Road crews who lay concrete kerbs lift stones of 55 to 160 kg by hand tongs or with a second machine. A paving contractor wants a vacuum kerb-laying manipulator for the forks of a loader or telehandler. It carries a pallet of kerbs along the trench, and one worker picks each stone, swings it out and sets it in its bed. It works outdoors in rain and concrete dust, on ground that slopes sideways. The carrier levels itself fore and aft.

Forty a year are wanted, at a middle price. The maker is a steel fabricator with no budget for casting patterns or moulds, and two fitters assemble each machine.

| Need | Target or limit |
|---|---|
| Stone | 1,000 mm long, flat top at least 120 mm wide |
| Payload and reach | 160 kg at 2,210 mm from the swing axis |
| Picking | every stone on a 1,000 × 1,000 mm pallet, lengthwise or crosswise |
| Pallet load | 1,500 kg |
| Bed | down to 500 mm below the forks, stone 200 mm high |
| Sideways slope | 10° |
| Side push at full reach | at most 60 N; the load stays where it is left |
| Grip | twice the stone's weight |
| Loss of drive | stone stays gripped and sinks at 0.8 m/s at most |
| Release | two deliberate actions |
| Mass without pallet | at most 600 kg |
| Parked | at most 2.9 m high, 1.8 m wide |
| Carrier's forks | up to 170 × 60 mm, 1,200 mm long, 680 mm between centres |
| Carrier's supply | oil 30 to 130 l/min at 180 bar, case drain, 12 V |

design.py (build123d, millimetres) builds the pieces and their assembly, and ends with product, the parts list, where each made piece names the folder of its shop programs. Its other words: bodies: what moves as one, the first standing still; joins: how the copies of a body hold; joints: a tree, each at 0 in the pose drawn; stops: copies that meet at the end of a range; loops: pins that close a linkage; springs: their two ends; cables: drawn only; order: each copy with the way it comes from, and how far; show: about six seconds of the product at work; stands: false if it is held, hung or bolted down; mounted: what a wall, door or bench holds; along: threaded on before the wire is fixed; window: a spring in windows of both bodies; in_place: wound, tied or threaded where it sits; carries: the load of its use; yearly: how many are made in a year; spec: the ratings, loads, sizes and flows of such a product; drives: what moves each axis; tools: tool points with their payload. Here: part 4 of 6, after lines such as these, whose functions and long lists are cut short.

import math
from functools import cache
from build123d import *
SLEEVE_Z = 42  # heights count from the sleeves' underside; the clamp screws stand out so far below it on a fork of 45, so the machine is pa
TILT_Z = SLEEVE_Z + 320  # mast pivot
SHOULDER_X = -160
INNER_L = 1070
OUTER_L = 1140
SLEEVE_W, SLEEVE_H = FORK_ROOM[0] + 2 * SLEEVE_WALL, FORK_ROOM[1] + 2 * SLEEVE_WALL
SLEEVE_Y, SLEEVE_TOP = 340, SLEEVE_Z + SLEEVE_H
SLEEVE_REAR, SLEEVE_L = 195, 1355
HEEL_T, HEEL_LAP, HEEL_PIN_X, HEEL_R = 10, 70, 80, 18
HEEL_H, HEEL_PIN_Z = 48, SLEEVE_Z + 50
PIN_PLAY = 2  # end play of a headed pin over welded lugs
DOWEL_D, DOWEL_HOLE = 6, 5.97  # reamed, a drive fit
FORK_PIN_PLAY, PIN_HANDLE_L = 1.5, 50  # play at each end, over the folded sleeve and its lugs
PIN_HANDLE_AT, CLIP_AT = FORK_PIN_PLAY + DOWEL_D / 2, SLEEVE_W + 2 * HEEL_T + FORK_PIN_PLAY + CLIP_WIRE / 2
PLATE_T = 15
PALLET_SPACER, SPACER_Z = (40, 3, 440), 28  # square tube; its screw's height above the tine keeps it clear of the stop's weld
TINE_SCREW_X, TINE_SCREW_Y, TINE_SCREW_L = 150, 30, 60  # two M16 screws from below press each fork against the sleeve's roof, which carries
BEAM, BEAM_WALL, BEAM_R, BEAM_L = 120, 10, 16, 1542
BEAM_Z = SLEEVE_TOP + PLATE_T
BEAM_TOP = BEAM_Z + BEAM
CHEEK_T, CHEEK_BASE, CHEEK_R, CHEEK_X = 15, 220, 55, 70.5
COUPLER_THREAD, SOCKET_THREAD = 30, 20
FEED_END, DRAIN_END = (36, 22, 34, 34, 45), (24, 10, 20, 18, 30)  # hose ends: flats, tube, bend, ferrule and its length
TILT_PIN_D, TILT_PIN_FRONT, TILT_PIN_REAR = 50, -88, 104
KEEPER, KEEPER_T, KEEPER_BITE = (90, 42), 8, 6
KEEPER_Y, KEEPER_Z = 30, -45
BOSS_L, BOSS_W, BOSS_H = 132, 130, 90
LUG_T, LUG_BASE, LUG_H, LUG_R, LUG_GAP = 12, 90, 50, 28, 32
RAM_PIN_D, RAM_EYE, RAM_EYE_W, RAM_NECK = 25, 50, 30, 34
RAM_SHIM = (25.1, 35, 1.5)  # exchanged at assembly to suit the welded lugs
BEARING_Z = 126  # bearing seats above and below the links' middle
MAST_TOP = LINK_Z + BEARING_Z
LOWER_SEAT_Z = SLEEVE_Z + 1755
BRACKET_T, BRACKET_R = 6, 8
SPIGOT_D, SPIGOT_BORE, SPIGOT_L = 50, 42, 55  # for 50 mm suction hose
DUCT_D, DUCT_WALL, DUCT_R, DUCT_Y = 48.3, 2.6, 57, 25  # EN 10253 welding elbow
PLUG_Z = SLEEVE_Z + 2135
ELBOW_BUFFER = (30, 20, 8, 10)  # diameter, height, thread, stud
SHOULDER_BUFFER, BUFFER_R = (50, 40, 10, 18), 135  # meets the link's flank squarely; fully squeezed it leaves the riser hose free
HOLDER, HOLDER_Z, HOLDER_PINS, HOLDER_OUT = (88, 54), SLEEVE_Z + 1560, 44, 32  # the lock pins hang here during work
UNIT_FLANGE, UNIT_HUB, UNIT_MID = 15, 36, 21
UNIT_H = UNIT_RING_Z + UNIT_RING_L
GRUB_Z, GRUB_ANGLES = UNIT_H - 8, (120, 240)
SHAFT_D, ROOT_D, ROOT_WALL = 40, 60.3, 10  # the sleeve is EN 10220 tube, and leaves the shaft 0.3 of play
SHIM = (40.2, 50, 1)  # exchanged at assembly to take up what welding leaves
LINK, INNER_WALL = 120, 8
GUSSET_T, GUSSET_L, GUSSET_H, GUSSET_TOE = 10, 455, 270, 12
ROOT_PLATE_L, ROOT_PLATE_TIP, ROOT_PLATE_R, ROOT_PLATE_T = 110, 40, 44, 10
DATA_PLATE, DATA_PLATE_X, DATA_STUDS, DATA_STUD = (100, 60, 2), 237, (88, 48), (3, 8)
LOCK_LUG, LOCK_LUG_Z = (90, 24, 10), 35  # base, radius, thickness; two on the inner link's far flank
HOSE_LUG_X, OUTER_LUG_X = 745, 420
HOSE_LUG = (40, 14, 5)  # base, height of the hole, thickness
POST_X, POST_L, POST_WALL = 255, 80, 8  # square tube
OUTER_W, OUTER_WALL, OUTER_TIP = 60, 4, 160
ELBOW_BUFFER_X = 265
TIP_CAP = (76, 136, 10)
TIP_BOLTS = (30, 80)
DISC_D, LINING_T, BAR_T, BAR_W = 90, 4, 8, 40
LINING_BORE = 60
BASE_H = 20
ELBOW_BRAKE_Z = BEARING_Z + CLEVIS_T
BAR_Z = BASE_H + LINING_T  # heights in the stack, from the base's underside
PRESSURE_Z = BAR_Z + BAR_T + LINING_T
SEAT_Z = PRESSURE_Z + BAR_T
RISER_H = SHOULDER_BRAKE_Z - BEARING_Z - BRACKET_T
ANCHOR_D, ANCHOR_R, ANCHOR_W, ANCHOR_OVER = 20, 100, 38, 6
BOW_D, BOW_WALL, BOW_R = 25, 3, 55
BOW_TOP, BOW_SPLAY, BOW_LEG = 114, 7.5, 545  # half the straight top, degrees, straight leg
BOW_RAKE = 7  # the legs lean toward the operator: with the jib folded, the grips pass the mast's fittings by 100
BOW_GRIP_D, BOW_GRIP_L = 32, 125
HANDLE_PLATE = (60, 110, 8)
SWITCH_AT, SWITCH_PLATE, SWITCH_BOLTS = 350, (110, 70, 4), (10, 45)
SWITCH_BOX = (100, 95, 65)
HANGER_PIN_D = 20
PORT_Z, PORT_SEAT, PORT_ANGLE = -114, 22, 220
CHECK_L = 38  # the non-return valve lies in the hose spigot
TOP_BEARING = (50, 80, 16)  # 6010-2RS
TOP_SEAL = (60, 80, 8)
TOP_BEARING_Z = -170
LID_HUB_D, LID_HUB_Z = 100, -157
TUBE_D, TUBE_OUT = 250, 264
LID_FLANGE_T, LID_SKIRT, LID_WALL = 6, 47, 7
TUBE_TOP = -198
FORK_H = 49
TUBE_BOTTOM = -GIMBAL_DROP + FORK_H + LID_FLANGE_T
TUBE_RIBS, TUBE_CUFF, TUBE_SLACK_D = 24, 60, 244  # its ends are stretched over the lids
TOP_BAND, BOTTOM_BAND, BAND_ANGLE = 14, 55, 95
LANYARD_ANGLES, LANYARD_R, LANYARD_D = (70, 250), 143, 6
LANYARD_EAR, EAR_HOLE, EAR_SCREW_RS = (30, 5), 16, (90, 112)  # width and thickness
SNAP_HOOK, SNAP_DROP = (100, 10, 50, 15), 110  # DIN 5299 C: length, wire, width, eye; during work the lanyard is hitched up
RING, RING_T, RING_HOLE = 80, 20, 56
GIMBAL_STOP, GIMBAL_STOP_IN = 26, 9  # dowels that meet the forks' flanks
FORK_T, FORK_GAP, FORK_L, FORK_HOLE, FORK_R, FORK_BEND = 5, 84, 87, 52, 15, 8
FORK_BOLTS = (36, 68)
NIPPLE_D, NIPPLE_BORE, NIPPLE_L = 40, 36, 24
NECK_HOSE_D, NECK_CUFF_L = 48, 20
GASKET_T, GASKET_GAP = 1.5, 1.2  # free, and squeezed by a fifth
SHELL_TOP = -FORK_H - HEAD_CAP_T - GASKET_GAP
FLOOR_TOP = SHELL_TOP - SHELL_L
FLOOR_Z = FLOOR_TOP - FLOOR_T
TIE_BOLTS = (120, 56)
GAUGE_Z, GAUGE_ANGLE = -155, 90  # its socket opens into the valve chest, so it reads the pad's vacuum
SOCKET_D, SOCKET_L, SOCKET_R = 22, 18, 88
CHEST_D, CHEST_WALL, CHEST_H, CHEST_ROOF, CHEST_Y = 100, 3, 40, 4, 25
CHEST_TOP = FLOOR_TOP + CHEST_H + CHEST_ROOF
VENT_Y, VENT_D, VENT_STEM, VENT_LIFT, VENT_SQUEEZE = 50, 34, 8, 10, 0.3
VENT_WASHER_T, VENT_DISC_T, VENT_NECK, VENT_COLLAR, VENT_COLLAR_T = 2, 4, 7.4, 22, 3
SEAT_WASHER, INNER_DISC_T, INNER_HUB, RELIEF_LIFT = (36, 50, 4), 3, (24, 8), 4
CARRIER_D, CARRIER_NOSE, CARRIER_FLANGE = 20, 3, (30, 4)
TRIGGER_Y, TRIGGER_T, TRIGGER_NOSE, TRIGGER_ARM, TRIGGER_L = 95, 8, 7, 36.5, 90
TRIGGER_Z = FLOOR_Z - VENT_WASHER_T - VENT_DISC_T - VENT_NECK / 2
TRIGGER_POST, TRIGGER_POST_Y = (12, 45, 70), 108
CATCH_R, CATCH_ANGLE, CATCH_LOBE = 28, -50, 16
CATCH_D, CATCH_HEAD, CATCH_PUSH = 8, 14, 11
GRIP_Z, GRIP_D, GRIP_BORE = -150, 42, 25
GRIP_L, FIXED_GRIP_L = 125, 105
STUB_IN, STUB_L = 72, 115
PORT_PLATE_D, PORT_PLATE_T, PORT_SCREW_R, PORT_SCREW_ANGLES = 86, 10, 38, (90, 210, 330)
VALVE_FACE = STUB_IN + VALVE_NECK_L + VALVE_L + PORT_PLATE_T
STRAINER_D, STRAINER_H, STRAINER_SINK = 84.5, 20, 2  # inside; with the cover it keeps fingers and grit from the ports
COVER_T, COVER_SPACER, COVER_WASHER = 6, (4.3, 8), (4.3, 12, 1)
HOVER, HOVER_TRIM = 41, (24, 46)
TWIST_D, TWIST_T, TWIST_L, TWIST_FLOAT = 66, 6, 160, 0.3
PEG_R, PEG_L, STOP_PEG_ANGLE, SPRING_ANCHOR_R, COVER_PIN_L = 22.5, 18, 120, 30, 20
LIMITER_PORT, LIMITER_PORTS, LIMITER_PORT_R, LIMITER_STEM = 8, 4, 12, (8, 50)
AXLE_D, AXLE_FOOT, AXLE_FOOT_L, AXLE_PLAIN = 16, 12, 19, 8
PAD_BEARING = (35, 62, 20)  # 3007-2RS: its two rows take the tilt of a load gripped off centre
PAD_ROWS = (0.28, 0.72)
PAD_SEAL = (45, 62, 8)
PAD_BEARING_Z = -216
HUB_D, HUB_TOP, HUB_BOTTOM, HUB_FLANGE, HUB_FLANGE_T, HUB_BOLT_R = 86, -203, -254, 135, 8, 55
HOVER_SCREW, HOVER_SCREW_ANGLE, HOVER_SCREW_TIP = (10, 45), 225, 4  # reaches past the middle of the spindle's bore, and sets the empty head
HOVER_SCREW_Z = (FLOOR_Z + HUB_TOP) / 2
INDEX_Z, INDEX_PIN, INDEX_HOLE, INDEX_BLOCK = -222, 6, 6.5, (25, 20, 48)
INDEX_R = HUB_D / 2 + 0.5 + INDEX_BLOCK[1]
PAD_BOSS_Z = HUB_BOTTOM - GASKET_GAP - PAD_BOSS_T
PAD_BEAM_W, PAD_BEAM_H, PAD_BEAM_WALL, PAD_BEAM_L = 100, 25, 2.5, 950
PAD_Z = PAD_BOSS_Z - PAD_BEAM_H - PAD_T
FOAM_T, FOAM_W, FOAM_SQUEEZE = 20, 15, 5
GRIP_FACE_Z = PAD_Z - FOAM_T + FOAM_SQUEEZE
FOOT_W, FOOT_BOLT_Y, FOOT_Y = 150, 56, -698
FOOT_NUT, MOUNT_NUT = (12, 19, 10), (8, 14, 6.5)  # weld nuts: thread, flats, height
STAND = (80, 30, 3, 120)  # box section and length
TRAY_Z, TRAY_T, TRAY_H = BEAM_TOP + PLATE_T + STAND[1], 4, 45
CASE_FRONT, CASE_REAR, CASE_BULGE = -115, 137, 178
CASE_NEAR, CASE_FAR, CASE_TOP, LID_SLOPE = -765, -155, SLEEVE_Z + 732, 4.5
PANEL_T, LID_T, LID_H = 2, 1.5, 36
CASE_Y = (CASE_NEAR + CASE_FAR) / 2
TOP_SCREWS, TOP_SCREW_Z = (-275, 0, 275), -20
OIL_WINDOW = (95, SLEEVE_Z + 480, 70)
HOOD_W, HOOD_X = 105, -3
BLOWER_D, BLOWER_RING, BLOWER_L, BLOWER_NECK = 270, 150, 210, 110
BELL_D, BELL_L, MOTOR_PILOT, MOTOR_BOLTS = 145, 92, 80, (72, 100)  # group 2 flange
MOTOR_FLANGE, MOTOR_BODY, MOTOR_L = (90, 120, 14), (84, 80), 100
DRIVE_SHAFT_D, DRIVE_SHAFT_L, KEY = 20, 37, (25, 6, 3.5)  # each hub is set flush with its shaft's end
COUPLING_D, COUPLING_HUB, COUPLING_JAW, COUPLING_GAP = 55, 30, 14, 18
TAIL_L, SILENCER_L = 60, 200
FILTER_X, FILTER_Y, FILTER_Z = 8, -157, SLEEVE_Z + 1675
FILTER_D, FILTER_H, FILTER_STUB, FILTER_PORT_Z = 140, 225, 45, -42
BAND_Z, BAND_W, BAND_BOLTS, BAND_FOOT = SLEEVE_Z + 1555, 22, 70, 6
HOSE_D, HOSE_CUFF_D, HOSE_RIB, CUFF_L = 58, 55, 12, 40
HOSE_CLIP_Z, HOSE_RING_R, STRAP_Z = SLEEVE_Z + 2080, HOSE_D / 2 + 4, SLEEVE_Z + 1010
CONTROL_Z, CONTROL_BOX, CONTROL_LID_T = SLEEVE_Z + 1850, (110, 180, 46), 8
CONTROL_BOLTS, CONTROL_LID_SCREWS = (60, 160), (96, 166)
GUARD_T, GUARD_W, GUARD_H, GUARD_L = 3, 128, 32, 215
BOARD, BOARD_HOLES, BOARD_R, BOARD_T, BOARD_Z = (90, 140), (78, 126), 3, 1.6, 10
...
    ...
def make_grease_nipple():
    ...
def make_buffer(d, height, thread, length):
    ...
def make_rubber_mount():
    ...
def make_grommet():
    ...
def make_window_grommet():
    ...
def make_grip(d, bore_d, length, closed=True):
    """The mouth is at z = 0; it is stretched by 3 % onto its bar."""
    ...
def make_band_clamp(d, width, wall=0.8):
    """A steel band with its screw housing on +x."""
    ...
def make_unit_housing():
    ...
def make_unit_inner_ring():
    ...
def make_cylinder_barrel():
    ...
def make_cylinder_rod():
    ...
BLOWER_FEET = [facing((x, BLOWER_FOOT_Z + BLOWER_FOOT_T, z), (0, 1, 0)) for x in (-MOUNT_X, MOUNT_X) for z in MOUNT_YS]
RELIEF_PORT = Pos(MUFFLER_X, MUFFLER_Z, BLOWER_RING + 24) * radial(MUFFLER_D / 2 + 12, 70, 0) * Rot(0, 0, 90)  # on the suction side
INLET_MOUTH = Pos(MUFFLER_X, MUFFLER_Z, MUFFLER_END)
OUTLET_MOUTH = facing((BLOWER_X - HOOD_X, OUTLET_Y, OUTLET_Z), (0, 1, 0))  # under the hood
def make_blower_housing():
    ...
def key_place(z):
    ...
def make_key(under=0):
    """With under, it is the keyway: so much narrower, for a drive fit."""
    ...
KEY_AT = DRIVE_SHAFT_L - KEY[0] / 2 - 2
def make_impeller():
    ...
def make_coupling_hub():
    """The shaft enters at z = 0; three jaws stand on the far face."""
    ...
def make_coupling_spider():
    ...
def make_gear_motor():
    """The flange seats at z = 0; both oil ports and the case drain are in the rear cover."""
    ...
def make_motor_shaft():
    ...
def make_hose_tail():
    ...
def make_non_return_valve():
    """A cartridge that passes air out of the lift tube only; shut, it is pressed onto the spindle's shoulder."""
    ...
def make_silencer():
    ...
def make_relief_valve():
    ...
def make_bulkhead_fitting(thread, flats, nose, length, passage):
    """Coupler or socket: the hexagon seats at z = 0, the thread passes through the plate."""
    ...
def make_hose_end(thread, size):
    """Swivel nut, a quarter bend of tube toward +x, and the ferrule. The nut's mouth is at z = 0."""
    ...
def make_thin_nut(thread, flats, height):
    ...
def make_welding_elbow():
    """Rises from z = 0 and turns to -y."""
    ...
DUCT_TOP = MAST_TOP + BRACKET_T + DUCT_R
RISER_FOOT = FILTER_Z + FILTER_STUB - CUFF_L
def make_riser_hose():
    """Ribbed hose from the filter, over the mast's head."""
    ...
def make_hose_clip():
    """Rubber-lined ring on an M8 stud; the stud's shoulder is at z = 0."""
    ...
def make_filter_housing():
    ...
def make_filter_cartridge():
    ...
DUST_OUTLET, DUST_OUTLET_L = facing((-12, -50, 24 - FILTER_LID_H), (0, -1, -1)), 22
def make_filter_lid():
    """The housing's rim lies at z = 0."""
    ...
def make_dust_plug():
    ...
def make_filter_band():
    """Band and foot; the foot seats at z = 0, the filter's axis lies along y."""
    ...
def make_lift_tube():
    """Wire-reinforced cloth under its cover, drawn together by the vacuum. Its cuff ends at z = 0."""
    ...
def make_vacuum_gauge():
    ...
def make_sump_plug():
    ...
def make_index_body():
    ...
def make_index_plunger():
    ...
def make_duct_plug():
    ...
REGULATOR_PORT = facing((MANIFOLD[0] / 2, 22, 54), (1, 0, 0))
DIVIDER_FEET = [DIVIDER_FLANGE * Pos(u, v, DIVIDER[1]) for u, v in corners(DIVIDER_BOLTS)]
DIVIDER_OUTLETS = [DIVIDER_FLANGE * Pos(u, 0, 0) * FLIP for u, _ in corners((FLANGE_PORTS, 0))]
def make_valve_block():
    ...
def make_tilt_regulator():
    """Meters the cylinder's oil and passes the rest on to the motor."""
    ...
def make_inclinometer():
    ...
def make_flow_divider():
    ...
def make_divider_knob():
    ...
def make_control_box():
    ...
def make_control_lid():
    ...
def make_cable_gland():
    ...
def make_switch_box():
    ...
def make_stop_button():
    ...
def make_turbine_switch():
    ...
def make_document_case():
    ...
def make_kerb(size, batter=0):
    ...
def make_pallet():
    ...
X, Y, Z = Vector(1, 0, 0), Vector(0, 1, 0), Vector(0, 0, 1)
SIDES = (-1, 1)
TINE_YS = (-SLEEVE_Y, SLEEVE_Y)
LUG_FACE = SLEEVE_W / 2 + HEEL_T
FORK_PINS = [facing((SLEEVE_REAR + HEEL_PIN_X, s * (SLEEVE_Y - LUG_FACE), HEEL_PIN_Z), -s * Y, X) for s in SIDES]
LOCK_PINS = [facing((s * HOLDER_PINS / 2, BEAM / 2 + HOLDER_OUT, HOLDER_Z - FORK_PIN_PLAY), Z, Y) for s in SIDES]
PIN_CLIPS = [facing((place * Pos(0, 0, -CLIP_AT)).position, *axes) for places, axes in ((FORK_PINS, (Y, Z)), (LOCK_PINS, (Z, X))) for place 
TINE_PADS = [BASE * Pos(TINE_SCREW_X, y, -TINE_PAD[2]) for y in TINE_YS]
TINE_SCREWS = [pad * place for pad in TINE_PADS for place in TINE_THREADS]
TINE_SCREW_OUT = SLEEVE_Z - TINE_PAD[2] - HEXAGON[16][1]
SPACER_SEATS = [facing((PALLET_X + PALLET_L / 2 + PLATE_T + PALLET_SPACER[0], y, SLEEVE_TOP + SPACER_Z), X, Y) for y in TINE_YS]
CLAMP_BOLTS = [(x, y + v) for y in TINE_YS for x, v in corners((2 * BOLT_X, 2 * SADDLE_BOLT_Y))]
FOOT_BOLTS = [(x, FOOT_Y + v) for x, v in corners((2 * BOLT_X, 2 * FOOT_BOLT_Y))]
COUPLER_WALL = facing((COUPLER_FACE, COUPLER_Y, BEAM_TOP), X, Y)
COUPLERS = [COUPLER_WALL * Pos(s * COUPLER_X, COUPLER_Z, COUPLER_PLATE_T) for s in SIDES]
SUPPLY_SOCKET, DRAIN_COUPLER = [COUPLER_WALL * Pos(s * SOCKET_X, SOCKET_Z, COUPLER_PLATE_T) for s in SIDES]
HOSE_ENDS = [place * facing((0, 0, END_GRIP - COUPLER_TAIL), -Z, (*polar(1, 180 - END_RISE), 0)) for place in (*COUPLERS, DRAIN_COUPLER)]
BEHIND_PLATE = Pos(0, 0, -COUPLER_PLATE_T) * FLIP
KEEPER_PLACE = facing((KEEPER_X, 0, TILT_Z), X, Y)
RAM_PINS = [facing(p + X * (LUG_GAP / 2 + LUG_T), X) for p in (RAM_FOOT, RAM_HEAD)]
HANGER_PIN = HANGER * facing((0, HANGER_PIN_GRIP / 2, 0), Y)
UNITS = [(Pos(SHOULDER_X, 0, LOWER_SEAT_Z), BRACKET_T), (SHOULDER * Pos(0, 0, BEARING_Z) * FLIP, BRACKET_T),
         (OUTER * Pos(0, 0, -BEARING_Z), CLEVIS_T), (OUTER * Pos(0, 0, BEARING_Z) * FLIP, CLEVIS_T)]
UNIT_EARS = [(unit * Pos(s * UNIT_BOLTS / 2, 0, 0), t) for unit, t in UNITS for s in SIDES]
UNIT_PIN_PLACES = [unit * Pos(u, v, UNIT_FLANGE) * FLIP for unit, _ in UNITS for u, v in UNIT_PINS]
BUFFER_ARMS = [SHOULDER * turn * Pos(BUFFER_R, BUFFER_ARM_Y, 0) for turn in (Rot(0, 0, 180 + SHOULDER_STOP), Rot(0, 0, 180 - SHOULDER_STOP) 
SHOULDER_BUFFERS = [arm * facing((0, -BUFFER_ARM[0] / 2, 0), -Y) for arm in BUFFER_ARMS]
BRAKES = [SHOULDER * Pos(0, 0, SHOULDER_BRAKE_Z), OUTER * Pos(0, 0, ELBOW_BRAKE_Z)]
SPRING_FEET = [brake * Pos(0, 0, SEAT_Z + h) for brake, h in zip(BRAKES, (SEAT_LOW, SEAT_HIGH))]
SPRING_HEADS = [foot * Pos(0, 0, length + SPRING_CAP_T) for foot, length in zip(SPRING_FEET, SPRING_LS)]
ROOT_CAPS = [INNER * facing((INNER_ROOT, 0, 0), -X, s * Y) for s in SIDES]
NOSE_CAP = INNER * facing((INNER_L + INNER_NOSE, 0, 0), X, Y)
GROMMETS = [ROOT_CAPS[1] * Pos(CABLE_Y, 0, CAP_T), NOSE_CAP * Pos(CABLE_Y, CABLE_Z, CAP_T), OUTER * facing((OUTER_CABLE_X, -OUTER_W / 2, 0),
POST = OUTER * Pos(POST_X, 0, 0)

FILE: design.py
HOSE_LUGS = [link * facing((x, -HOSE_LUG[2] / 2, -LINK / 2 - HOSE_LUG[1]), Y, X) for link, x in ((INNER, HOSE_LUG_X), (OUTER, OUTER_LUG_X))]
JIB_TIP = OUTER * facing((OUTER_L + OUTER_TIP, 0, 0), X, Y)
HANDLE_FACE = JIB_TIP * Pos(0, 0, TIP_CAP[2] + HANDLE_PLATE[2])
BOW = HANDLE_FACE * Pos(0, 0, BOW_D / 2) * Rot(-BOW_RAKE, 0, 0)
SWITCH = BOW * on_leg(-1, SWITCH_AT) * Pos(BOW_D / 2 - SWITCH_PLATE[0] / 2, 0, BOW_D / 2) * Rot(0, 0, 180)
SWITCH_SEAT = SWITCH * Pos(SWITCH_BOLTS[0], 0, SWITCH_PLATE[2])

MAST_TOP_SPIGOT = facing((FILTER_X, DUCT_Y - DUCT_R, DUCT_TOP), -Y, X)
MAST_FOOT_SPIGOT = DUCT_OUTLET * facing((0, -DUCT_R, DUCT_R), -Y, -X)
MAST_BOSS = facing((0, 0, TILT_Z), X, Y)
HANGER_SPIGOT = HANGER * radial(PORT_SEAT, PORT_ANGLE, PORT_Z)
FILTER = Pos(FILTER_X, FILTER_Y, FILTER_Z)
FILTER_LID = FILTER * Pos(0, 0, -FILTER_H)
CONTROL = on_mast_rear(CONTROL_Z, out=GUARD_T)
CONTROL_LID = CONTROL * Pos(0, 0, CONTROL_BOX[2])
VALVE_BLOCK = on_mast_rear(MANIFOLD_Z, out=VALVE_BRACKET_H)
FLOW_DIVIDER = on_mast_rear(DIVIDER_Z, out=VALVE_BRACKET_H + DIVIDER_OUT)
LEVEL = VALVE_BLOCK * Pos(0, 0, MANIFOLD[2])
DOCUMENTS = on_mast_rear(CASE_Z, DOCUMENT_Y)

CASE = Pos(0, CASE_Y, 0)
LID = CASE * ROOF
MOTOR = BLOWER * Pos(0, 0, BLOWER_L + BELL_L)
COUPLING_HUBS = [MOTOR * Pos(0, 0, -BELL_L / 2) * Rot(0, turn, 0) * Pos(0, 0, -COUPLING_HUB - COUPLING_GAP / 2) for turn in (0, 180)]
INLET, OUTLET = BLOWER * INLET_MOUTH, BLOWER * OUTLET_MOUTH
TOP_SCREW_PLACES = [LID * facing((x, y, TOP_SCREW_Z), s * X) for x, s in ((CASE_FRONT, -1), (CASE_REAR, 1)) for y in TOP_SCREWS]
LOW_SCREW_PLACES = [CASE * hole for hole in (*FRONT_HOLES, LOW_HOLE)]

# hose cuffs, z toward the hose: hanger, filter, mast foot, blower
CUFFS = [HANGER_SPIGOT * Pos(0, 0, SPIGOT_L - CUFF_L), FILTER * radial(FILTER_D / 2 + 30, 180, FILTER_PORT_Z),
         MAST_FOOT_SPIGOT * Pos(0, 0, SPIGOT_L - CUFF_L), INLET * Pos(0, 0, TAIL_L - CUFF_L)]
RISER_ENDS = [Pos(FILTER_X, FILTER_Y, RISER_FOOT), MAST_TOP_SPIGOT * Pos(0, 0, SPIGOT_L - CUFF_L)]
CLAMP_W, CLAMP_AT = 12, 10
# the jib's hose is 2,700 long: its loop at the elbow gives what the straight jib needs at either stop, and it slides in two wire loops
OUTER_HOSE = [(880, -130, -170), (655, -90, -242), (380, 24, -212), (165, 5, -190)]
INNER_HOSE = [(1025, 230, -190), (955, 440, -228), (790, 455, -279), (450, 165, -300), (335, 76, -413), (210, 56, -500)]


def hose_ring(link, points, k):
    """A place square to the hose at one of its points, with y up."""
    along = Vector(points[k + 1]) - Vector(points[k - 1])
    return link * facing(points[k], along, Z.cross(along))


HOSE_RINGS = [hose_ring(INNER, INNER_HOSE, 3), hose_ring(OUTER, OUTER_HOSE, 2)]

LANYARD_EARS = [TUBE * Rot(0, 0, a) * Pos(0, 0, z) for z in (TUBE_TOP + LID_FLANGE_T, TUBE_BOTTOM - LID_FLANGE_T - LANYARD_EAR[1]) for a in LANYARD_ANGLES]
EAR_SCREW_PLACES = [ear * Pos(r, 0, 0) * head for ear, head in zip(LANYARD_EARS, [Pos(0, 0, LANYARD_EAR[1])] * 2 + [FLIP] * 2) for r in EAR_SCREW_RS]
LANYARD_EYES = [ear * Pos(LANYARD_R, 0, 0) for ear in LANYARD_EARS[:2]]
SNAP_HOOKS = [eye * facing((0, 0, -SNAP_DROP), -Z, Y) for eye in LANYARD_EYES]
LOWER_FORK = HEAD * Rot(0, 0, 90)
NECK_CUFFS = [place * Pos(0, 0, NIPPLE_L - NECK_CUFF_L - FORK_H) for place in (GIMBAL * FLIP, LOWER_FORK)]
VENT = HEAD * Pos(0, VENT_Y, 0)
TRIGGER_PIVOT = HEAD * facing((TRIGGER_T / 2 + 1, TRIGGER_Y, TRIGGER_Z), -X)
TRIGGER = HEAD * facing((-TRIGGER_T / 2, TRIGGER_Y, TRIGGER_Z), X, Y)
CATCH = TRIGGER * Pos(*polar(CATCH_R, CATCH_ANGLE), TRIGGER_T + 1)
INDEX = HEAD * radial(INDEX_R, 270, INDEX_Z)
TWIST_FACE = HEAD * radial(VALVE_FACE, 180, GRIP_Z)
TWIST_DISC = TWIST_FACE * Rot(0, 0, HOVER)
COVER_PIN_PLACES = [TWIST_DISC * Pos(x, y, TWIST_T + 0.5) for x, y in COVER_PINS]
FIXED_GRIP = HEAD * radial(STUB_IN, 0, GRIP_Z)
LIMITER_SEAT = TWIST_FACE * LIMITER
GAUGE = HEAD * radial(SOCKET_R, GAUGE_ANGLE, GAUGE_Z)
HUB_SEATS = [HEAD * Pos(x, y, PAD_BOSS_Z - PAD_BEAM_WALL) * FLIP for x, y in HUB_BOLTS]
DECK_Z = SLEEVE_TOP + DECK_T

if __name__ == "__main__":
    assembly = Compound(children=[
        # base
        Pos(0, 0, BEAM_Z + BEAM / 2) * make_crossbeam(),  # Crossbeam-1
        facing((0, -BEAM_L / 2, BEAM_Z + BEAM / 2), -Y) * make_tube_cap(),  # Tube cap-1
        facing((0, BEAM_L / 2, BEAM_Z + BEAM / 2), Y) * make_tube_cap(),  # Tube cap-2
        Pos(0, 0, BEAM_TOP) * make_pivot_plate(),  # Pivot plate-1
        *[facing((s * CHEEK_X, 0, TILT_Z), s * X, s * Y) * make_pivot_cheek() for s in SIDES],  # Pivot cheek
        facing(RAM_FOOT - X * LUG_GAP / 2, -X, -Y) * make_cylinder_lug(),  # Cylinder lug-1
        facing(RAM_FOOT + X * LUG_GAP / 2, X, Y) * make_cylinder_lug(),  # Cylinder lug-2
        COUPLER_WALL * make_coupler_plate(),  # Coupler plate-1
        *[Pos(SLEEVE_REAR, y, SLEEVE_Z) * make_tine_sleeve() for y in TINE_YS],  # Tine sleeve
        *[Pos(SLEEVE_REAR, y, SLEEVE_Z) * make_tine_floor() for y in TINE_YS],  # Tine floor
        *[facing((SLEEVE_REAR, y + v, HEEL_PIN_Z - HEEL_R), -Y, X) * make_heel_lug() for y in TINE_YS for v in (-SLEEVE_W / 2, LUG_FACE)],  # Heel lug
        *[facing((SLEEVE_REAR, y + PLATE_T / 2, SLEEVE_TOP), -Y, X) * make_shank_stop() for y in TINE_YS],  # Shank stop
        *[facing((PALLET_X + PALLET_L / 2, y, SLEEVE_TOP), X, Y) * make_pallet_stop() for y in TINE_YS],  # Pallet stop
        *[place * Pos(0, 0, -PALLET_SPACER[0] / 2) * make_pallet_spacer() for place in SPACER_SEATS],  # Pallet spacer
        *[place * make_ring(*WASHER[12]) for place in SPACER_SEATS],  # Spacer washer
        *[place * Pos(0, 0, WASHER[12][2]) * make_bolt(12, 55) for place in SPACER_SEATS],  # Spacer screw
        *[place * make_tine_pad() for place in TINE_PADS],  # Tine pad
        *[place * Pos(0, 0, TINE_SCREW_OUT) * make_bolt(16, TINE_SCREW_L) for place in TINE_SCREWS],  # Tine screw
        *[place * make_thin_nut(16, 24, 8) for place in TINE_SCREWS],  # Tine nut
        *[Pos(0, y, z) * make_saddle_plate() for z in (SLEEVE_TOP, BEAM_TOP) for y in TINE_YS],  # Saddle plate
        *[Pos(x, y, BEAM_TOP + PLATE_T) * make_bolt(16, 180) for x, y in CLAMP_BOLTS],  # Clamp bolt
        *[Pos(x, y, SLEEVE_TOP) * FLIP * make_nut(16) for x, y in CLAMP_BOLTS],  # Clamp nut
        *[place * make_fork_pin() for place in FORK_PINS],  # Fork pin
        *[place * make_fork_pin() for place in LOCK_PINS],  # Lock pin
        *[place * radial(-PIN_HANDLE_L / 2, 0, PIN_HANDLE_AT) * make_dowel(DOWEL_D, PIN_HANDLE_L) for place in FORK_PINS + LOCK_PINS],  # Pin handle
        *[place * make_spring_clip() for place in PIN_CLIPS],  # Spring clip
        *[place * make_bulkhead_fitting(COUPLER_THREAD, 36, 32, 62, 18) for place in COUPLERS],  # Oil coupler
        *[place * BEHIND_PLATE * make_thin_nut(COUPLER_THREAD, 41, 9) for place in COUPLERS],  # Coupler nut
        DRAIN_COUPLER * make_bulkhead_fitting(SOCKET_THREAD, 24, 20, 46, 7),  # Drain coupler-1
        DRAIN_COUPLER * BEHIND_PLATE * make_thin_nut(SOCKET_THREAD, 27, 7),  # Drain nut-1
        *[place * make_hose_end(COUPLER_THREAD, FEED_END) for place in HOSE_ENDS[:2]],  # Feed hose end
        HOSE_ENDS[2] * make_hose_end(SOCKET_THREAD, DRAIN_END),  # Drain hose end-1
        SUPPLY_SOCKET * make_bulkhead_fitting(SOCKET_THREAD, 24, 22, 34, 8),  # Supply socket-1
        SUPPLY_SOCKET * BEHIND_PLATE * make_thin_nut(SOCKET_THREAD, 24, 6),  # Socket nut-1
        # mast tilt
        facing((0, 0, TILT_Z), X, -Z) * make_tilt_pin(),  # Tilt pin-1
        KEEPER_PLACE * make_keeper_plate(),  # Keeper plate-1
        *[KEEPER_PLACE * Pos(s * KEEPER_Y, KEEPER_Z, KEEPER_T) * make_bolt(10, 20) for s in SIDES],  # Keeper bolt
        facing((TILT_PIN_REAR, 0, TILT_Z), X) * make_grease_nipple(),  # Grease nipple-1

        RAM * make_cylinder_barrel(),  # Cylinder barrel-1
        RAM * Pos(RAM_OUT, 0, 0) * make_cylinder_rod(),  # Cylinder rod-1
        *[place * make_cylinder_pin() for place in RAM_PINS],  # Cylinder pin
        *[place * Pos(0, 0, PIN_PLAY - RAM_PIN_GRIP) * FLIP * make_ring(*RAM_SHIM) for place in RAM_PINS],  # Cylinder shim
        *[place * Pos(0, 0, -RAM_PIN_GRIP) * FLIP * make_circlip(RAM_PIN_D) for place in RAM_PINS],  # Cylinder circlip
        # mast
        Pos(0, 0, 0) * make_mast_tube(),  # Mast tube-1
        MAST_BOSS * make_mast_boss(),  # Mast boss-1
        MAST_BOSS * SUMP_PORT * make_sump_plug(),  # Sump plug-1
        *[facing((s * BOSS_L / 2, 0, TILT_Z), s * X) * make_tilt_bush() for s in SIDES],  # Tilt bush
        facing(RAM_HEAD - X * LUG_GAP / 2, -X, Z) * make_cylinder_lug(),  # Cylinder lug-3
        facing(RAM_HEAD + X * LUG_GAP / 2, X, -Z) * make_cylinder_lug(),  # Cylinder lug-4
        Pos(0, 0, MAST_TOP) * make_head_channel(),  # Head channel-1
        Pos(0, 0, LOWER_SEAT_Z) * FLIP * make_bearing_shelf(),  # Bearing shelf-1
        Pos(SHOULDER_X, 0, MAST_TOP + BRACKET_T) * make_brake_riser(),  # Brake riser-1
        *[place * make_welding_elbow() for place in (Pos(FILTER_X, DUCT_Y, MAST_TOP + BRACKET_T), DUCT_OUTLET)],  # Welding elbow
        *[place * make_mast_spigot() for place in (MAST_TOP_SPIGOT, MAST_FOOT_SPIGOT)],  # Mast spigot
        on_mast_rear(PLUG_Z) * make_duct_plug(),  # Duct plug-1
        *[place * make_buffer_arm() for place in BUFFER_ARMS],  # Buffer arm
        *[place * make_buffer(*SHOULDER_BUFFER) for place in SHOULDER_BUFFERS],  # Shoulder buffer
        *[Pos(0, BEAM / 2, HOLDER_Z - drop) * make_pin_holder() for drop in (BRACKET_T, 2 * LUG_FACE + FORK_PIN_PLAY)],  # Pin holder
        # filter and air line
        FILTER * make_filter_housing(),  # Filter housing-1
        FILTER * make_filter_cartridge(),  # Filter cartridge-1
        FILTER_LID * make_filter_lid(),  # Filter lid-1
        FILTER_LID * DUST_OUTLET * Pos(0, 0, DUST_OUTLET_L) * make_dust_plug(),  # Dust plug-1
        on_mast_side(BAND_Z, FILTER_X) * make_filter_band(),  # Filter band-1
        *[on_mast_side(BAND_Z + v, FILTER_X, BAND_FOOT) * make_bolt(6, 12) for _, v in corners((0, BAND_BOLTS))],  # Band bolt
        RISER_ENDS[0] * make_riser_hose(),  # Riser hose-1
        on_mast_side(HOSE_CLIP_Z, FILTER_X) * make_hose_clip(),  # Hose clip-1
        *[place * make_ring(SPIGOT_D, HOSE_CUFF_D, CUFF_L) for place in CUFFS],  # Hose cuff
        *[place * Pos(0, 0, CLAMP_AT) * make_band_clamp(HOSE_CUFF_D, CLAMP_W) for place in CUFFS + RISER_ENDS],  # Hose clamp
        # controls on the mast
        on_mast_rear(CONTROL_Z) * make_box_guard(),  # Box guard-1
        CONTROL * make_control_box(),  # Control box-1
        *[CONTROL * Pos(u, v, 3) * make_ring(*BONDED_SEAL[5]) for u, v in corners(CONTROL_BOLTS)],  # Box seal
        *[CONTROL * Pos(u, v, 3 + BONDED_SEAL[5][2]) * make_cap_screw(5, 16) for u, v in corners(CONTROL_BOLTS)],  # Box screw
        CONTROL * Pos(0, 0, BOARD_Z) * make_control_board(),  # Control board-1
        *[CONTROL * Pos(u, v, BOARD_Z + BOARD_T) * make_cap_screw(3, 8) for u, v in corners(BOARD_HOLES)],  # Board screw
        CONTROL_LID * make_control_lid(),  # Control lid-1
        *[CONTROL_LID * Pos(u, v, CONTROL_LID_T) * make_cap_screw(4, 20) for u, v in corners(CONTROL_LID_SCREWS)],  # Lid screw
        *[CONTROL_LID * Pos(u, v, CONTROL_LID_T) * make_cable_gland() for u, v in corners(GLANDS)],  # Cable gland
        on_mast_rear(VALVE_BRACKET_Z, out=VALVE_BRACKET_H) * Rot(0, 180, 0) * make_valve_bracket(),  # Valve bracket-1
        VALVE_BLOCK * make_valve_block(),  # Valve block-1
        *[VALVE_BLOCK * Pos(u, v, 44) * make_cap_screw(6, 50) for u, v in corners(MANIFOLD_BOLTS)],  # Block screw
        VALVE_BLOCK * REGULATOR_PORT * make_tilt_regulator(),  # Tilt regulator-1
        FLOW_DIVIDER * make_flow_divider(),  # Flow divider-1
        FLOW_DIVIDER * make_divider_knob(),  # Divider knob-1
        *[FLOW_DIVIDER * place * Pos(0, 0, -RING_RECESS / 2) * make_o_ring(*PORT_RING) for place in DIVIDER_OUTLETS],  # Divider seal
        *[FLOW_DIVIDER * place * Pos(0, 0, -DIVIDER_SINK[1]) * make_cap_screw(6, 100) for place in DIVIDER_FEET],  # Divider screw
        LEVEL * make_inclinometer(),  # Inclinometer-1
        *[LEVEL * Pos(u, v, 4) * make_cap_screw(5, 12) for u, v in corners(LEVEL_BOLTS)],  # Inclinometer screw
        DOCUMENTS * make_document_case(),  # Document case-1
        *[DOCUMENTS * Pos(u, v, 3) * make_cap_screw(6, 12) for u, v in corners((0, DOCUMENT_BOLTS))],  # Case screw
        # inner link
        INNER * make_inner_tube(),  # Inner tube-1
        INNER * make_shoulder_shaft(),  # Shoulder shaft-1
        INNER * make_shaft_sleeve(),  # Shaft sleeve-1
        INNER * Pos(INNER_L, 0, 0) * make_elbow_shaft(),  # Elbow shaft-1
        INNER * facing((ROOT_D / 2, GUSSET_T / 2, -LINK / 2), -Y, X) * make_gusset(),  # Gusset-1
        *[INNER * facing((0, 0, z), Z, Y) * make_root_plate() for z in (-LINK / 2 - ROOT_PLATE_T, LINK / 2)],  # Root plate
        *[place * make_root_cap() for place in ROOT_CAPS],  # Root cap
        NOSE_CAP * make_nose_cap(),  # Nose cap-1
        *[place * make_hose_lug() for place in HOSE_LUGS],  # Hose lug
        *[INNER * SHOULDER_LOCK * Pos(0, 0, s * LOCK_LUG_Z - LOCK_LUG[2] / 2) * Rot(0, 0, 180) * make_lock_lug() for s in SIDES],  # Lock lug
        INNER * DATA_SEAT * make_data_plate(),  # Data plate-1
        *[INNER * hole * Pos(0, 0, DATA_PLATE[2]) * make_drive_stud() for hole in DATA_HOLES],  # Drive stud
        *[unit * Pos(0, 0, BEARING_Z - LINK / 2) * FLIP * make_shaft_collar() for unit, _ in UNITS[2:]],  # Shaft collar
        *[unit * Pos(0, 0, UNIT_H) * make_ring(*SHIM) for unit, _ in UNITS],  # Bearing shim
        *[place * make_grommet() for place in GROMMETS],  # Grommet
        # joint bearings
        *[unit * make_unit_housing() for unit, _ in UNITS],  # Bearing housing
        *[unit * make_unit_inner_ring() for unit, _ in UNITS],  # Bearing insert
        *[unit * radial(SHAFT_D / 2 + 6, a, GRUB_Z) * make_grub_screw() for unit, _ in UNITS for a in GRUB_ANGLES],  # Grub screw
        *[place * make_spring_pin() for place in UNIT_PIN_PLACES],  # Locating pin
        *[ear * Pos(0, 0, -t) * FLIP * make_bolt(14, 45) for ear, t in UNIT_EARS[:4]],  # Bearing bolt
        *[ear * Pos(0, 0, -t) * FLIP * make_bolt(14, 55) for ear, t in UNIT_EARS[4:]],  # Clevis bolt
        *[ear * Pos(0, 0, UNIT_FLANGE) * make_ring(*WASHER[14]) for ear, _ in UNIT_EARS],  # Bearing washer
        *[ear * Pos(0, 0, UNIT_FLANGE + WASHER[14][2]) * make_nut(14) for ear, _ in UNIT_EARS],  # Bearing nut
        # outer link and guide handles
        *[unit * Pos(0, 0, -t) * make_clevis_plate() for unit, t in UNITS[2:]],  # Clevis plate
        POST * make_clevis_post(),  # Clevis post-1
        POST * POST_ENTRY * make_cable_gland(),  # Post gland-1
        OUTER * make_outer_tube(),  # Outer tube-1
        JIB_TIP * make_tip_cap(),  # Tip cap-1
        *[OUTER * facing((ELBOW_BUFFER_X, s * POST_L / 2, 0), s * Y) * make_buffer(*ELBOW_BUFFER) for s in SIDES],  # Elbow buffer
        JIB_TIP * Pos(0, 0, TIP_CAP[2]) * make_handle_plate(),  # Handle plate-1
        *[HANDLE_FACE * Pos(u, v, 0) * make_bolt(8, 20) for u, v in corners(TIP_BOLTS)],  # Handle bolt
        BOW * make_handle_bow(),  # Handle bow-1
        *[BOW * on_leg(s, BOW_LEG - BOW_GRIP_L + 4) * Rot(90, 0, 0) * make_grip(BOW_GRIP_D, BOW_D, BOW_GRIP_L) for s in SIDES],  # Handle grip
        SWITCH * make_switch_plate(),  # Switch plate-1
        SWITCH_SEAT * make_switch_box(),  # Switch box-1
        *[SWITCH_SEAT * Pos(u, v, -SWITCH_PLATE[2]) * FLIP * make_cap_screw(5, 12) for u, v in corners((SWITCH_BOLTS[1], 0))],  # Switch screw
        SWITCH_SEAT * Pos(0, 0, SWITCH_BOX[2]) * make_stop_button(),  # Stop button-1
        SWITCH_SEAT * SWITCH_TOP * make_turbine_switch(),  # Turbine switch-1
        SWITCH_SEAT * SWITCH_ENTRY * make_cable_gland(),  # Switch gland-1
        # brakes
        *[brake * make_brake_base() for brake in BRAKES],  # Brake base
        BRAKES[0] * Pos(0, 0, BASE_H) * make_shoulder_stem(),  # Shoulder stem-1
        BRAKES[1] * Pos(0, 0, BASE_H) * make_elbow_stem(),  # Elbow stem-1
        *[brake * Pos(0, 0, z) * make_ring(LINING_BORE, DISC_D, LINING_T) for brake in BRAKES for z in (BASE_H, BAR_Z + BAR_T)],  # Brake lining
        INNER * Pos(0, 0, ELBOW_BRAKE_Z + BAR_Z) * make_torque_bar(),  # Torque bar-1
        *[brake * Pos(0, 0, PRESSURE_Z) * make_pressure_plate() for brake in BRAKES],  # Pressure plate
        BRAKES[0] * Pos(0, 0, SEAT_Z) * make_shoulder_spring_seat(),  # Shoulder spring seat-1
        BRAKES[1] * Pos(0, 0, SEAT_Z) * make_elbow_spring_seat(),  # Elbow spring seat-1
        SPRING_FEET[0] * make_shoulder_spring(),  # Shoulder spring-1
        SPRING_FEET[1] * make_elbow_spring(),  # Elbow spring-1
        *[head * FLIP * make_spring_cap() for head in SPRING_HEADS],  # Spring cap
        *[head * make_nut(20) for head in SPRING_HEADS],  # Brake nut
        BRAKES[0] * Pos(ANCHOR_R, 0, -RISER_H) * make_shoulder_anchor(),  # Shoulder anchor-1
        BRAKES[1] * Pos(ANCHOR_R, 0, 0) * make_elbow_anchor(),  # Elbow anchor-1
        # hanger and lift tube
        HANGER_PIN * make_hanger_pin(),  # Hanger pin-1
        HANGER_PIN * Pos(0, 0, -HANGER_PIN_GRIP) * FLIP * make_circlip(HANGER_PIN_D),  # Hanger circlip-1
        *[HANGER * Rot(0, 0, s * 90) * make_stirrup() for s in SIDES],  # Stirrup
        HANGER * Rot(0, 0, PORT_ANGLE) * make_swivel_spindle(),  # Swivel spindle-1
        HANGER_SPIGOT * make_hose_spigot(),  # Hose spigot-1
        HANGER_SPIGOT * make_non_return_valve(),  # Non-return valve-1
        HANGER_SPIGOT * Pos(0, 0, CHECK_L) * make_circlip(SPIGOT_BORE, inside=True),  # Valve circlip-1
        TUBE * Pos(0, 0, TOP_BEARING_Z - TOP_BEARING[2]) * make_bearing_ring(TOP_BEARING, outer=False),  # Swivel inner ring-1
        TUBE * Pos(0, 0, TOP_BEARING_Z - TOP_BEARING[2]) * make_bearing_ring(TOP_BEARING, outer=True),  # Swivel outer ring-1
        TUBE * Pos(0, 0, TOP_BEARING_Z - TOP_BEARING[2]) * FLIP * make_circlip(TOP_BEARING[0]),  # Swivel shaft circlip-1
        TUBE * Pos(0, 0, TOP_BEARING_Z - TOP_BEARING[2]) * FLIP * make_circlip(TOP_BEARING[1], inside=True),  # Swivel bore circlip-1
        TUBE * Pos(0, 0, LID_HUB_Z - TOP_SEAL[2] - 0.5) * make_shaft_seal(*TOP_SEAL),  # Swivel seal-1
        TUBE * make_top_lid(),  # Top lid-1
        TUBE * Pos(0, 0, TUBE_BOTTOM + TUBE_CUFF) * make_lift_tube(),  # Lift tube-1
        TUBE * Pos(0, 0, TUBE_BOTTOM) * make_ring(TUBE_SLACK_D, TUBE_OUT, TUBE_CUFF),  # Lift tube cuff-1
        TUBE * Pos(0, 0, TUBE_TOP - TOP_BAND - 2.5) * Rot(0, 0, BAND_ANGLE) * make_band_clamp(TUBE_OUT, TOP_BAND),  # Top band-1
        TUBE * Pos(0, 0, TUBE_BOTTOM + 2.5) * Rot(0, 0, BAND_ANGLE) * make_band_clamp(TUBE_OUT, BOTTOM_BAND),  # Bottom band-1
        GIMBAL * Pos(0, 0, FORK_H) * make_bottom_lid(),  # Bottom lid-1
        *[place * make_lanyard_ear() for place in LANYARD_EARS],  # Lanyard ear
        *[place * make_cap_screw(6, 16) for place in EAR_SCREW_PLACES],  # Ear screw
        *[place * make_snap_hook() for place in SNAP_HOOKS],  # Snap hook
        # gimbal
        *[place * make_gimbal_fork() for place in (GIMBAL * FLIP, LOWER_FORK)],  # Gimbal fork
        *[place * Pos(x, y, FORK_T - FORK_H) * make_cap_screw(6, 16) for place in (GIMBAL * FLIP, LOWER_FORK) for x, y in corners(FORK_BOLTS)],  # Fork screw
        GIMBAL * make_gimbal_ring(),  # Gimbal ring-1
        *[GIMBAL * place * Pos(0, 0, -GIMBAL_STOP_IN) * make_dowel(DOWEL_D, 16) for place in RING_STOPS],  # Gimbal stop
        *[GIMBAL * radial(RING / 2, a, 0) * make_shoulder_screw() for a in range(0, 360, 90)],  # Gimbal screw
        *[place * make_ring(NIPPLE_D, NECK_HOSE_D, NECK_CUFF_L) for place in NECK_CUFFS],  # Neck cuff
        *[place * Pos(0, 0, 9) * make_band_clamp(NECK_HOSE_D, 9) for place in NECK_CUFFS],  # Neck clamp
        # control head
        HEAD * Pos(0, 0, -FORK_H) * make_head_cap(),  # Head cap-1
        HEAD * Pos(0, 0, SHELL_TOP + GASKET_GAP - GASKET_T) * make_head_gasket(),  # Head gasket-1
        HEAD * make_head_shell(),  # Head shell-1
        HEAD * Pos(0, 0, FLOOR_Z) * make_head_floor(),  # Head floor-1
        *[HEAD * Pos(x, y, FLOOR_Z) * FLIP * make_ring(*BONDED_SEAL[6]) for x, y in corners(TIE_BOLTS)],  # Tie seal
        *[HEAD * Pos(x, y, FLOOR_Z - BONDED_SEAL[6][2]) * FLIP * make_cap_screw(6, 130) for x, y in corners(TIE_BOLTS)],  # Tie screw
        HEAD * Pos(0, CHEST_Y, FLOOR_TOP) * make_valve_chest(),  # Valve chest-1
        HEAD * Pos(0, CHEST_Y, FLOOR_TOP + CHEST_H) * make_chest_roof(),  # Chest roof-1
        VENT * Pos(0, 0, FLOOR_Z - VENT_WASHER_T) * make_release_spindle(),  # Release spindle-1
        VENT * Pos(0, 0, FLOOR_Z - VENT_WASHER_T) * make_outer_disc(),  # Outer disc-1
        VENT * Pos(0, 0, FLOOR_Z - VENT_WASHER_T) * make_valve_washer(),  # Valve washer-1
        VENT * Pos(0, 0, DISC_Z) * make_disc_carrier(),  # Disc carrier-1
        VENT * Pos(0, 0, DISC_Z) * FLIP * make_circlip(CARRIER_D),  # Carrier circlip-1
        VENT * Pos(0, 0, DISC_Z) * make_inner_disc(),  # Inner disc-1
        VENT * Pos(0, 0, DISC_Z - SEAT_WASHER[2]) * make_seat_washer(),  # Seat washer-1
        VENT * Pos(0, 0, DISC_Z + INNER_DISC_T) * make_relief_spring(),  # Relief spring-1
        VENT * Pos(0, 0, CHEST_TOP) * make_release_spring(),  # Release spring-1
        HEAD * Pos(TRIGGER_T / 2 + 1 + TRIGGER_POST[0] / 2, TRIGGER_POST_Y, FLOOR_Z) * make_trigger_post(),  # Trigger post-1
        HEAD * Pos(0, 0, FLOOR_Z) * make_trigger_guard(),  # Trigger guard-1
        TRIGGER * make_trigger(),  # Trigger-1
        TRIGGER_PIVOT * make_shoulder_screw(),  # Trigger screw-1
        CATCH * make_catch_pin(),  # Catch pin-1
        CATCH * Pos(0, 0, TRIGGER_POST[0]) * make_catch_spring(),  # Catch spring-1
        CATCH * Pos(0, 0, TRIGGER_POST[0] + CATCH_PUSH) * make_catch_button(),  # Catch button-1
        GAUGE * make_gauge_socket(),  # Gauge socket-1
        GAUGE * make_vacuum_gauge(),  # Vacuum gauge-1
        FIXED_GRIP * make_grip_stub(),  # Grip stub-1
        FIXED_GRIP * Pos(0, 0, STUB_L - FIXED_GRIP_L + 4) * make_grip(GRIP_D, GRIP_BORE, FIXED_GRIP_L),  # Fixed grip-1
        HEAD * radial(STUB_IN, 180, GRIP_Z) * make_valve_body(),  # Valve body-1
        TWIST_FACE * make_port_plate(),  # Port plate-1
        TWIST_FACE * make_ring(STRAINER_D, PORT_PLATE_D, STRAINER_H),  # Strainer-1
        *[TWIST_FACE * Pos(x, y, 0) * make_ring(*COVER_SPACER, STRAINER_H) for x, y in PORT_SCREWS],  # Cover spacer
        TWIST_DISC * Pos(0, 0, STRAINER_H) * make_valve_cover(),  # Valve cover-1
        COVER_PIN_PLACES[0] * make_dowel(DOWEL_D, COVER_PIN_L),  # Spring anchor-1
        *[place * make_dowel(DOWEL_D, COVER_PIN_L) for place in COVER_PIN_PLACES[1:]],  # Twist stop
        *[TWIST_FACE * Pos(x, y, STRAINER_H + COVER_T) * make_ring(*COVER_WASHER) for x, y in PORT_SCREWS],  # Cover washer
        *[TWIST_FACE * Pos(x, y, STRAINER_H + COVER_T + COVER_WASHER[2]) * make_cap_screw(4, 45) for x, y in PORT_SCREWS],  # Port screw
        TWIST_FACE * make_grip_axle(),  # Grip axle-1
        TWIST_FACE * Pos(0, 0, -PORT_PLATE_T) * FLIP * make_thin_nut(AXLE_FOOT, 18, 6),  # Axle nut-1
        LIMITER_SEAT * make_limiter_cup(),  # Limiter cup-1
        LIMITER_SEAT * Pos(0, 0, -LIMITER_STEM[1]) * make_limiter_spring(),  # Limiter spring-1
        LIMITER_SEAT * FLIP * make_shoulder_screw(*LIMITER_STEM),  # Limiter screw-1
        TWIST_FACE * Pos(0, 0, TWIST_T) * make_twist_sleeve(),  # Twist sleeve-1
        TWIST_DISC * make_twist_disc(),  # Twist disc-1
        TWIST_DISC * Pos(*TWIST_PEGS[0], 1) * make_dowel(DOWEL_D, PEG_L),  # Spring peg-1
        TWIST_DISC * Pos(*TWIST_PEGS[1], 1) * make_dowel(DOWEL_D, PEG_L),  # Stop peg-1
        TWIST_DISC * make_twist_spring(),  # Twist spring-1
        TWIST_FACE * Pos(0, 0, TWIST_L - GRIP_L - 1) * make_grip(GRIP_D, GRIP_BORE, GRIP_L, closed=False),  # Twist grip-1
        TWIST_FACE * Pos(0, 0, AXLE_L) * make_ring(8.4, 24, 2),  # End washer-1
        TWIST_FACE * Pos(0, 0, AXLE_L + 2) * make_cap_screw(8, 16),  # End screw-1
        # pad swivel and pad
        HEAD * make_pad_spindle(),  # Pad spindle-1
        HEAD * radial(HOVER_SCREW[1] - HOVER_SCREW_TIP, HOVER_SCREW_ANGLE, HOVER_SCREW_Z) * make_hover_screw(),  # Hover screw-1

        HEAD * Pos(0, 0, PAD_BEARING_Z - PAD_BEARING[2]) * make_bearing_ring(PAD_BEARING, outer=False, rows=PAD_ROWS),  # Pad inner ring-1
        HEAD * Pos(0, 0, PAD_BEARING_Z - PAD_BEARING[2]) * make_bearing_ring(PAD_BEARING, outer=True, rows=PAD_ROWS),  # Pad outer ring-1
        HEAD * Pos(0, 0, PAD_BEARING_Z - PAD_BEARING[2]) * FLIP * make_circlip(PAD_BEARING[0]),  # Pad shaft circlip-1
        HEAD * Pos(0, 0, PAD_BEARING_Z - PAD_BEARING[2]) * FLIP * make_circlip(PAD_BEARING[1], inside=True),  # Pad bore circlip-1
        HEAD * Pos(0, 0, HUB_TOP - PAD_SEAL[2] - 0.5) * make_shaft_seal(*PAD_SEAL),  # Hub seal-1
        HEAD * make_pad_hub(),  # Pad hub-1
        HEAD * Rot(0, 0, 180) * Pos(0, INDEX_R - INDEX_BLOCK[1] / 2, FLOOR_Z) * make_index_block(),  # Index block-1
        INDEX * make_index_body(),  # Index body-1
        INDEX * make_index_plunger(),  # Index plunger-1
        HEAD * Pos(0, 0, HUB_BOTTOM - GASKET_GAP) * make_pad_gasket(),  # Pad gasket-1
        *[place * make_ring(*BONDED_SEAL[8]) for place in HUB_SEATS],  # Hub bolt seal
        *[place * Pos(0, 0, BONDED_SEAL[8][2]) * make_cap_screw(8, 25) for place in HUB_SEATS],  # Hub bolt
        HEAD * Pos(0, 0, PAD_BOSS_Z) * make_pad_boss(),  # Pad boss-1
        HEAD * Pos(0, 0, PAD_BOSS_Z - PAD_BEAM_H / 2) * make_pad_beam(),  # Pad beam-1
        *[HEAD * facing((s * PAD_BEAM_L / 2, 0, PAD_BOSS_Z - PAD_BEAM_H / 2), s * X, Y) * make_pad_cap() for s in SIDES],  # Pad cap
        HEAD * Pos(0, 0, PAD_Z) * make_pad_plate(),  # Pad plate-1
        HEAD * Pos(0, 0, PAD_Z - FOAM_T) * make_pad_seal(),  # Pad seal-1
        # vacuum unit
        *[Pos(0, FOOT_Y, z) * make_foot_plate() for z in (SLEEVE_TOP, BEAM_TOP)],  # Foot plate
        *[Pos(x, y, SLEEVE_TOP) * FLIP * make_bolt(12, 170) for x, y in FOOT_BOLTS],  # Foot bolt
        *[Pos(x, y, BEAM_TOP + PLATE_T) * make_thin_nut(*FOOT_NUT) for x, y in FOOT_BOLTS],  # Foot nut
        *[Pos(0, y, TRAY_Z - STAND[1] / 2) * make_tray_stand() for y in (FOOT_Y, -SLEEVE_Y)],  # Tray stand
        CASE * make_tray(),  # Tray-1
        *[Pos(x, y, TRAY_Z + TRAY_T) * make_rubber_mount() for x, y in MOUNTS],  # Rubber mount
        *[Pos(x, y, TRAY_Z) * FLIP * make_thin_nut(*MOUNT_NUT) for x, y in MOUNTS],  # Mount nut
        *[BLOWER * place * make_bolt(8, 16) for place in BLOWER_FEET],  # Blower bolt
        BLOWER * make_blower_housing(),  # Blower housing-1
        BLOWER * make_impeller(),  # Impeller-1
        BLOWER * RELIEF_PORT * make_relief_valve(),  # Relief valve-1
        INLET * make_hose_tail(),  # Hose tail-1
        OUTLET * make_silencer(),  # Silencer-1
        *[place * make_key() for place in (BLOWER * key_place(BLOWER_L + KEY_AT), MOTOR * key_place(-KEY_AT))],  # Key
        *[place * make_coupling_hub() for place in COUPLING_HUBS],  # Coupling hub
        *[place * radial(DRIVE_SHAFT_D / 2 + 6, 270, COUPLING_HUB / 2) * make_grub_screw() for place in COUPLING_HUBS],  # Hub grub screw
        COUPLING_HUBS[0] * Pos(0, 0, COUPLING_HUB + (COUPLING_GAP - COUPLING_JAW) / 2) * make_coupling_spider(),  # Coupling spider-1
        BLOWER * Pos(0, 0, BLOWER_L) * make_bell_housing(),  # Bell housing-1
        MOTOR * make_gear_motor(),  # Gear motor-1
        MOTOR * make_motor_shaft(),  # Motor shaft-1
        *[MOTOR * Pos(x, y, MOTOR_FLANGE[2]) * make_cap_screw(8, 120) for x, y in corners(MOTOR_BOLTS)],  # Motor screw
        CASE * make_shroud(),  # Shroud-1
        facing((OIL_WINDOW[0], CASE_FAR, OIL_WINDOW[1]), Y) * make_window_grommet(),  # Window grommet-1
        CASE * make_rear_panel(),  # Rear panel-1
        LID * make_enclosure_lid(),  # Enclosure lid-1
        LID * Pos(HOOD_X, 0, 0) * make_hood_band(),  # Hood band-1
        *[LID * facing((HOOD_X + x, 0, 0), X, Y) * make_hood_cheek() for x in (-HOOD_W / 2, HOOD_W / 2 - LID_T)],  # Hood cheek
        *[place * Pos(0, 0, -PANEL_T - t) * FLIP * make_clinch_nut() for t, places in ((LID_T, TOP_SCREW_PLACES), (TRAY_T, LOW_SCREW_PLACES)) for place in places],  # Clinch nut
        *[place * make_bolt(6, 12) for place in TOP_SCREW_PLACES + LOW_SCREW_PLACES],  # Panel bolt
        # the load
        Pos(PALLET_X, 0, SLEEVE_Z) * make_pallet(),  # Pallet-1
        *[Pos(PALLET_X, y, DECK_Z) * make_kerb(WIDE_KERB, 30) for y in WIDE_KERB_YS],  # Road kerb
        *[Pos(x, 0, DECK_Z + WIDE_KERB[2]) * Rot(0, 0, 90) * make_kerb(KERB, 15) for x in TOP_KERB_XS],  # Edging kerb
        HEAD * Pos(0, 0, GRIP_FACE_Z - KERB[2]) * make_kerb(KERB),  # Lifted kerb-1
    ])


# ================================================================ the product's lists
def copies(name, *numbers):
    return [f"{name}-{n}" for n in numbers or (1,)]


def run(name, first, last):
    return copies(name, *range(first, last + 1))


def one(*names):
    return [f"{name}-1" for name in names]


def at(frame, x=0, y=0, z=0):
    return [round(v, 3) for v in (frame * Pos(x, y, z)).position]


def way(frame, v):
    return [round(c, 6) for c in (frame * Pos(v)).position - frame.position]


def made(material, finish, *names, **more):
    return {name: {"folder": name.lower().replace(" ", "_"), "material": material, "finish": finish, **more} for name in names}


def bought(name, material, finish, grams, *threads, **more):
    return {"bought": name, "material": material, "finish": finish, "grams": grams, **({"threads": list(threads)} if threads else {}), **more}


def thread(male, d, place, length, pitch=None):
    """A thread that runs along -z from its place."""
    return {"male": male, "d": d, "pitch": pitch or PITCH[d], "from": at(place), "to": at(place, z=-length)}


def tapped(d, length, *places, pitch=None):
    return [thread(False, d, place, length, pitch) for place in places]


def stud(d, length, pitch=None, z=0):
    return thread(True, d, Pos(0, 0, z), length, pitch)


def joined(how, to, *others):
    return [[other, to, how] for other in others]


def put(names, v=None, travel=0, frame=Pos()):
    """One step of the assembly: these copies come from direction v of the frame."""
    return {"put": [names] if isinstance(names, str) else names, **({"from": way(frame, v), "travel": travel} if v else {})}
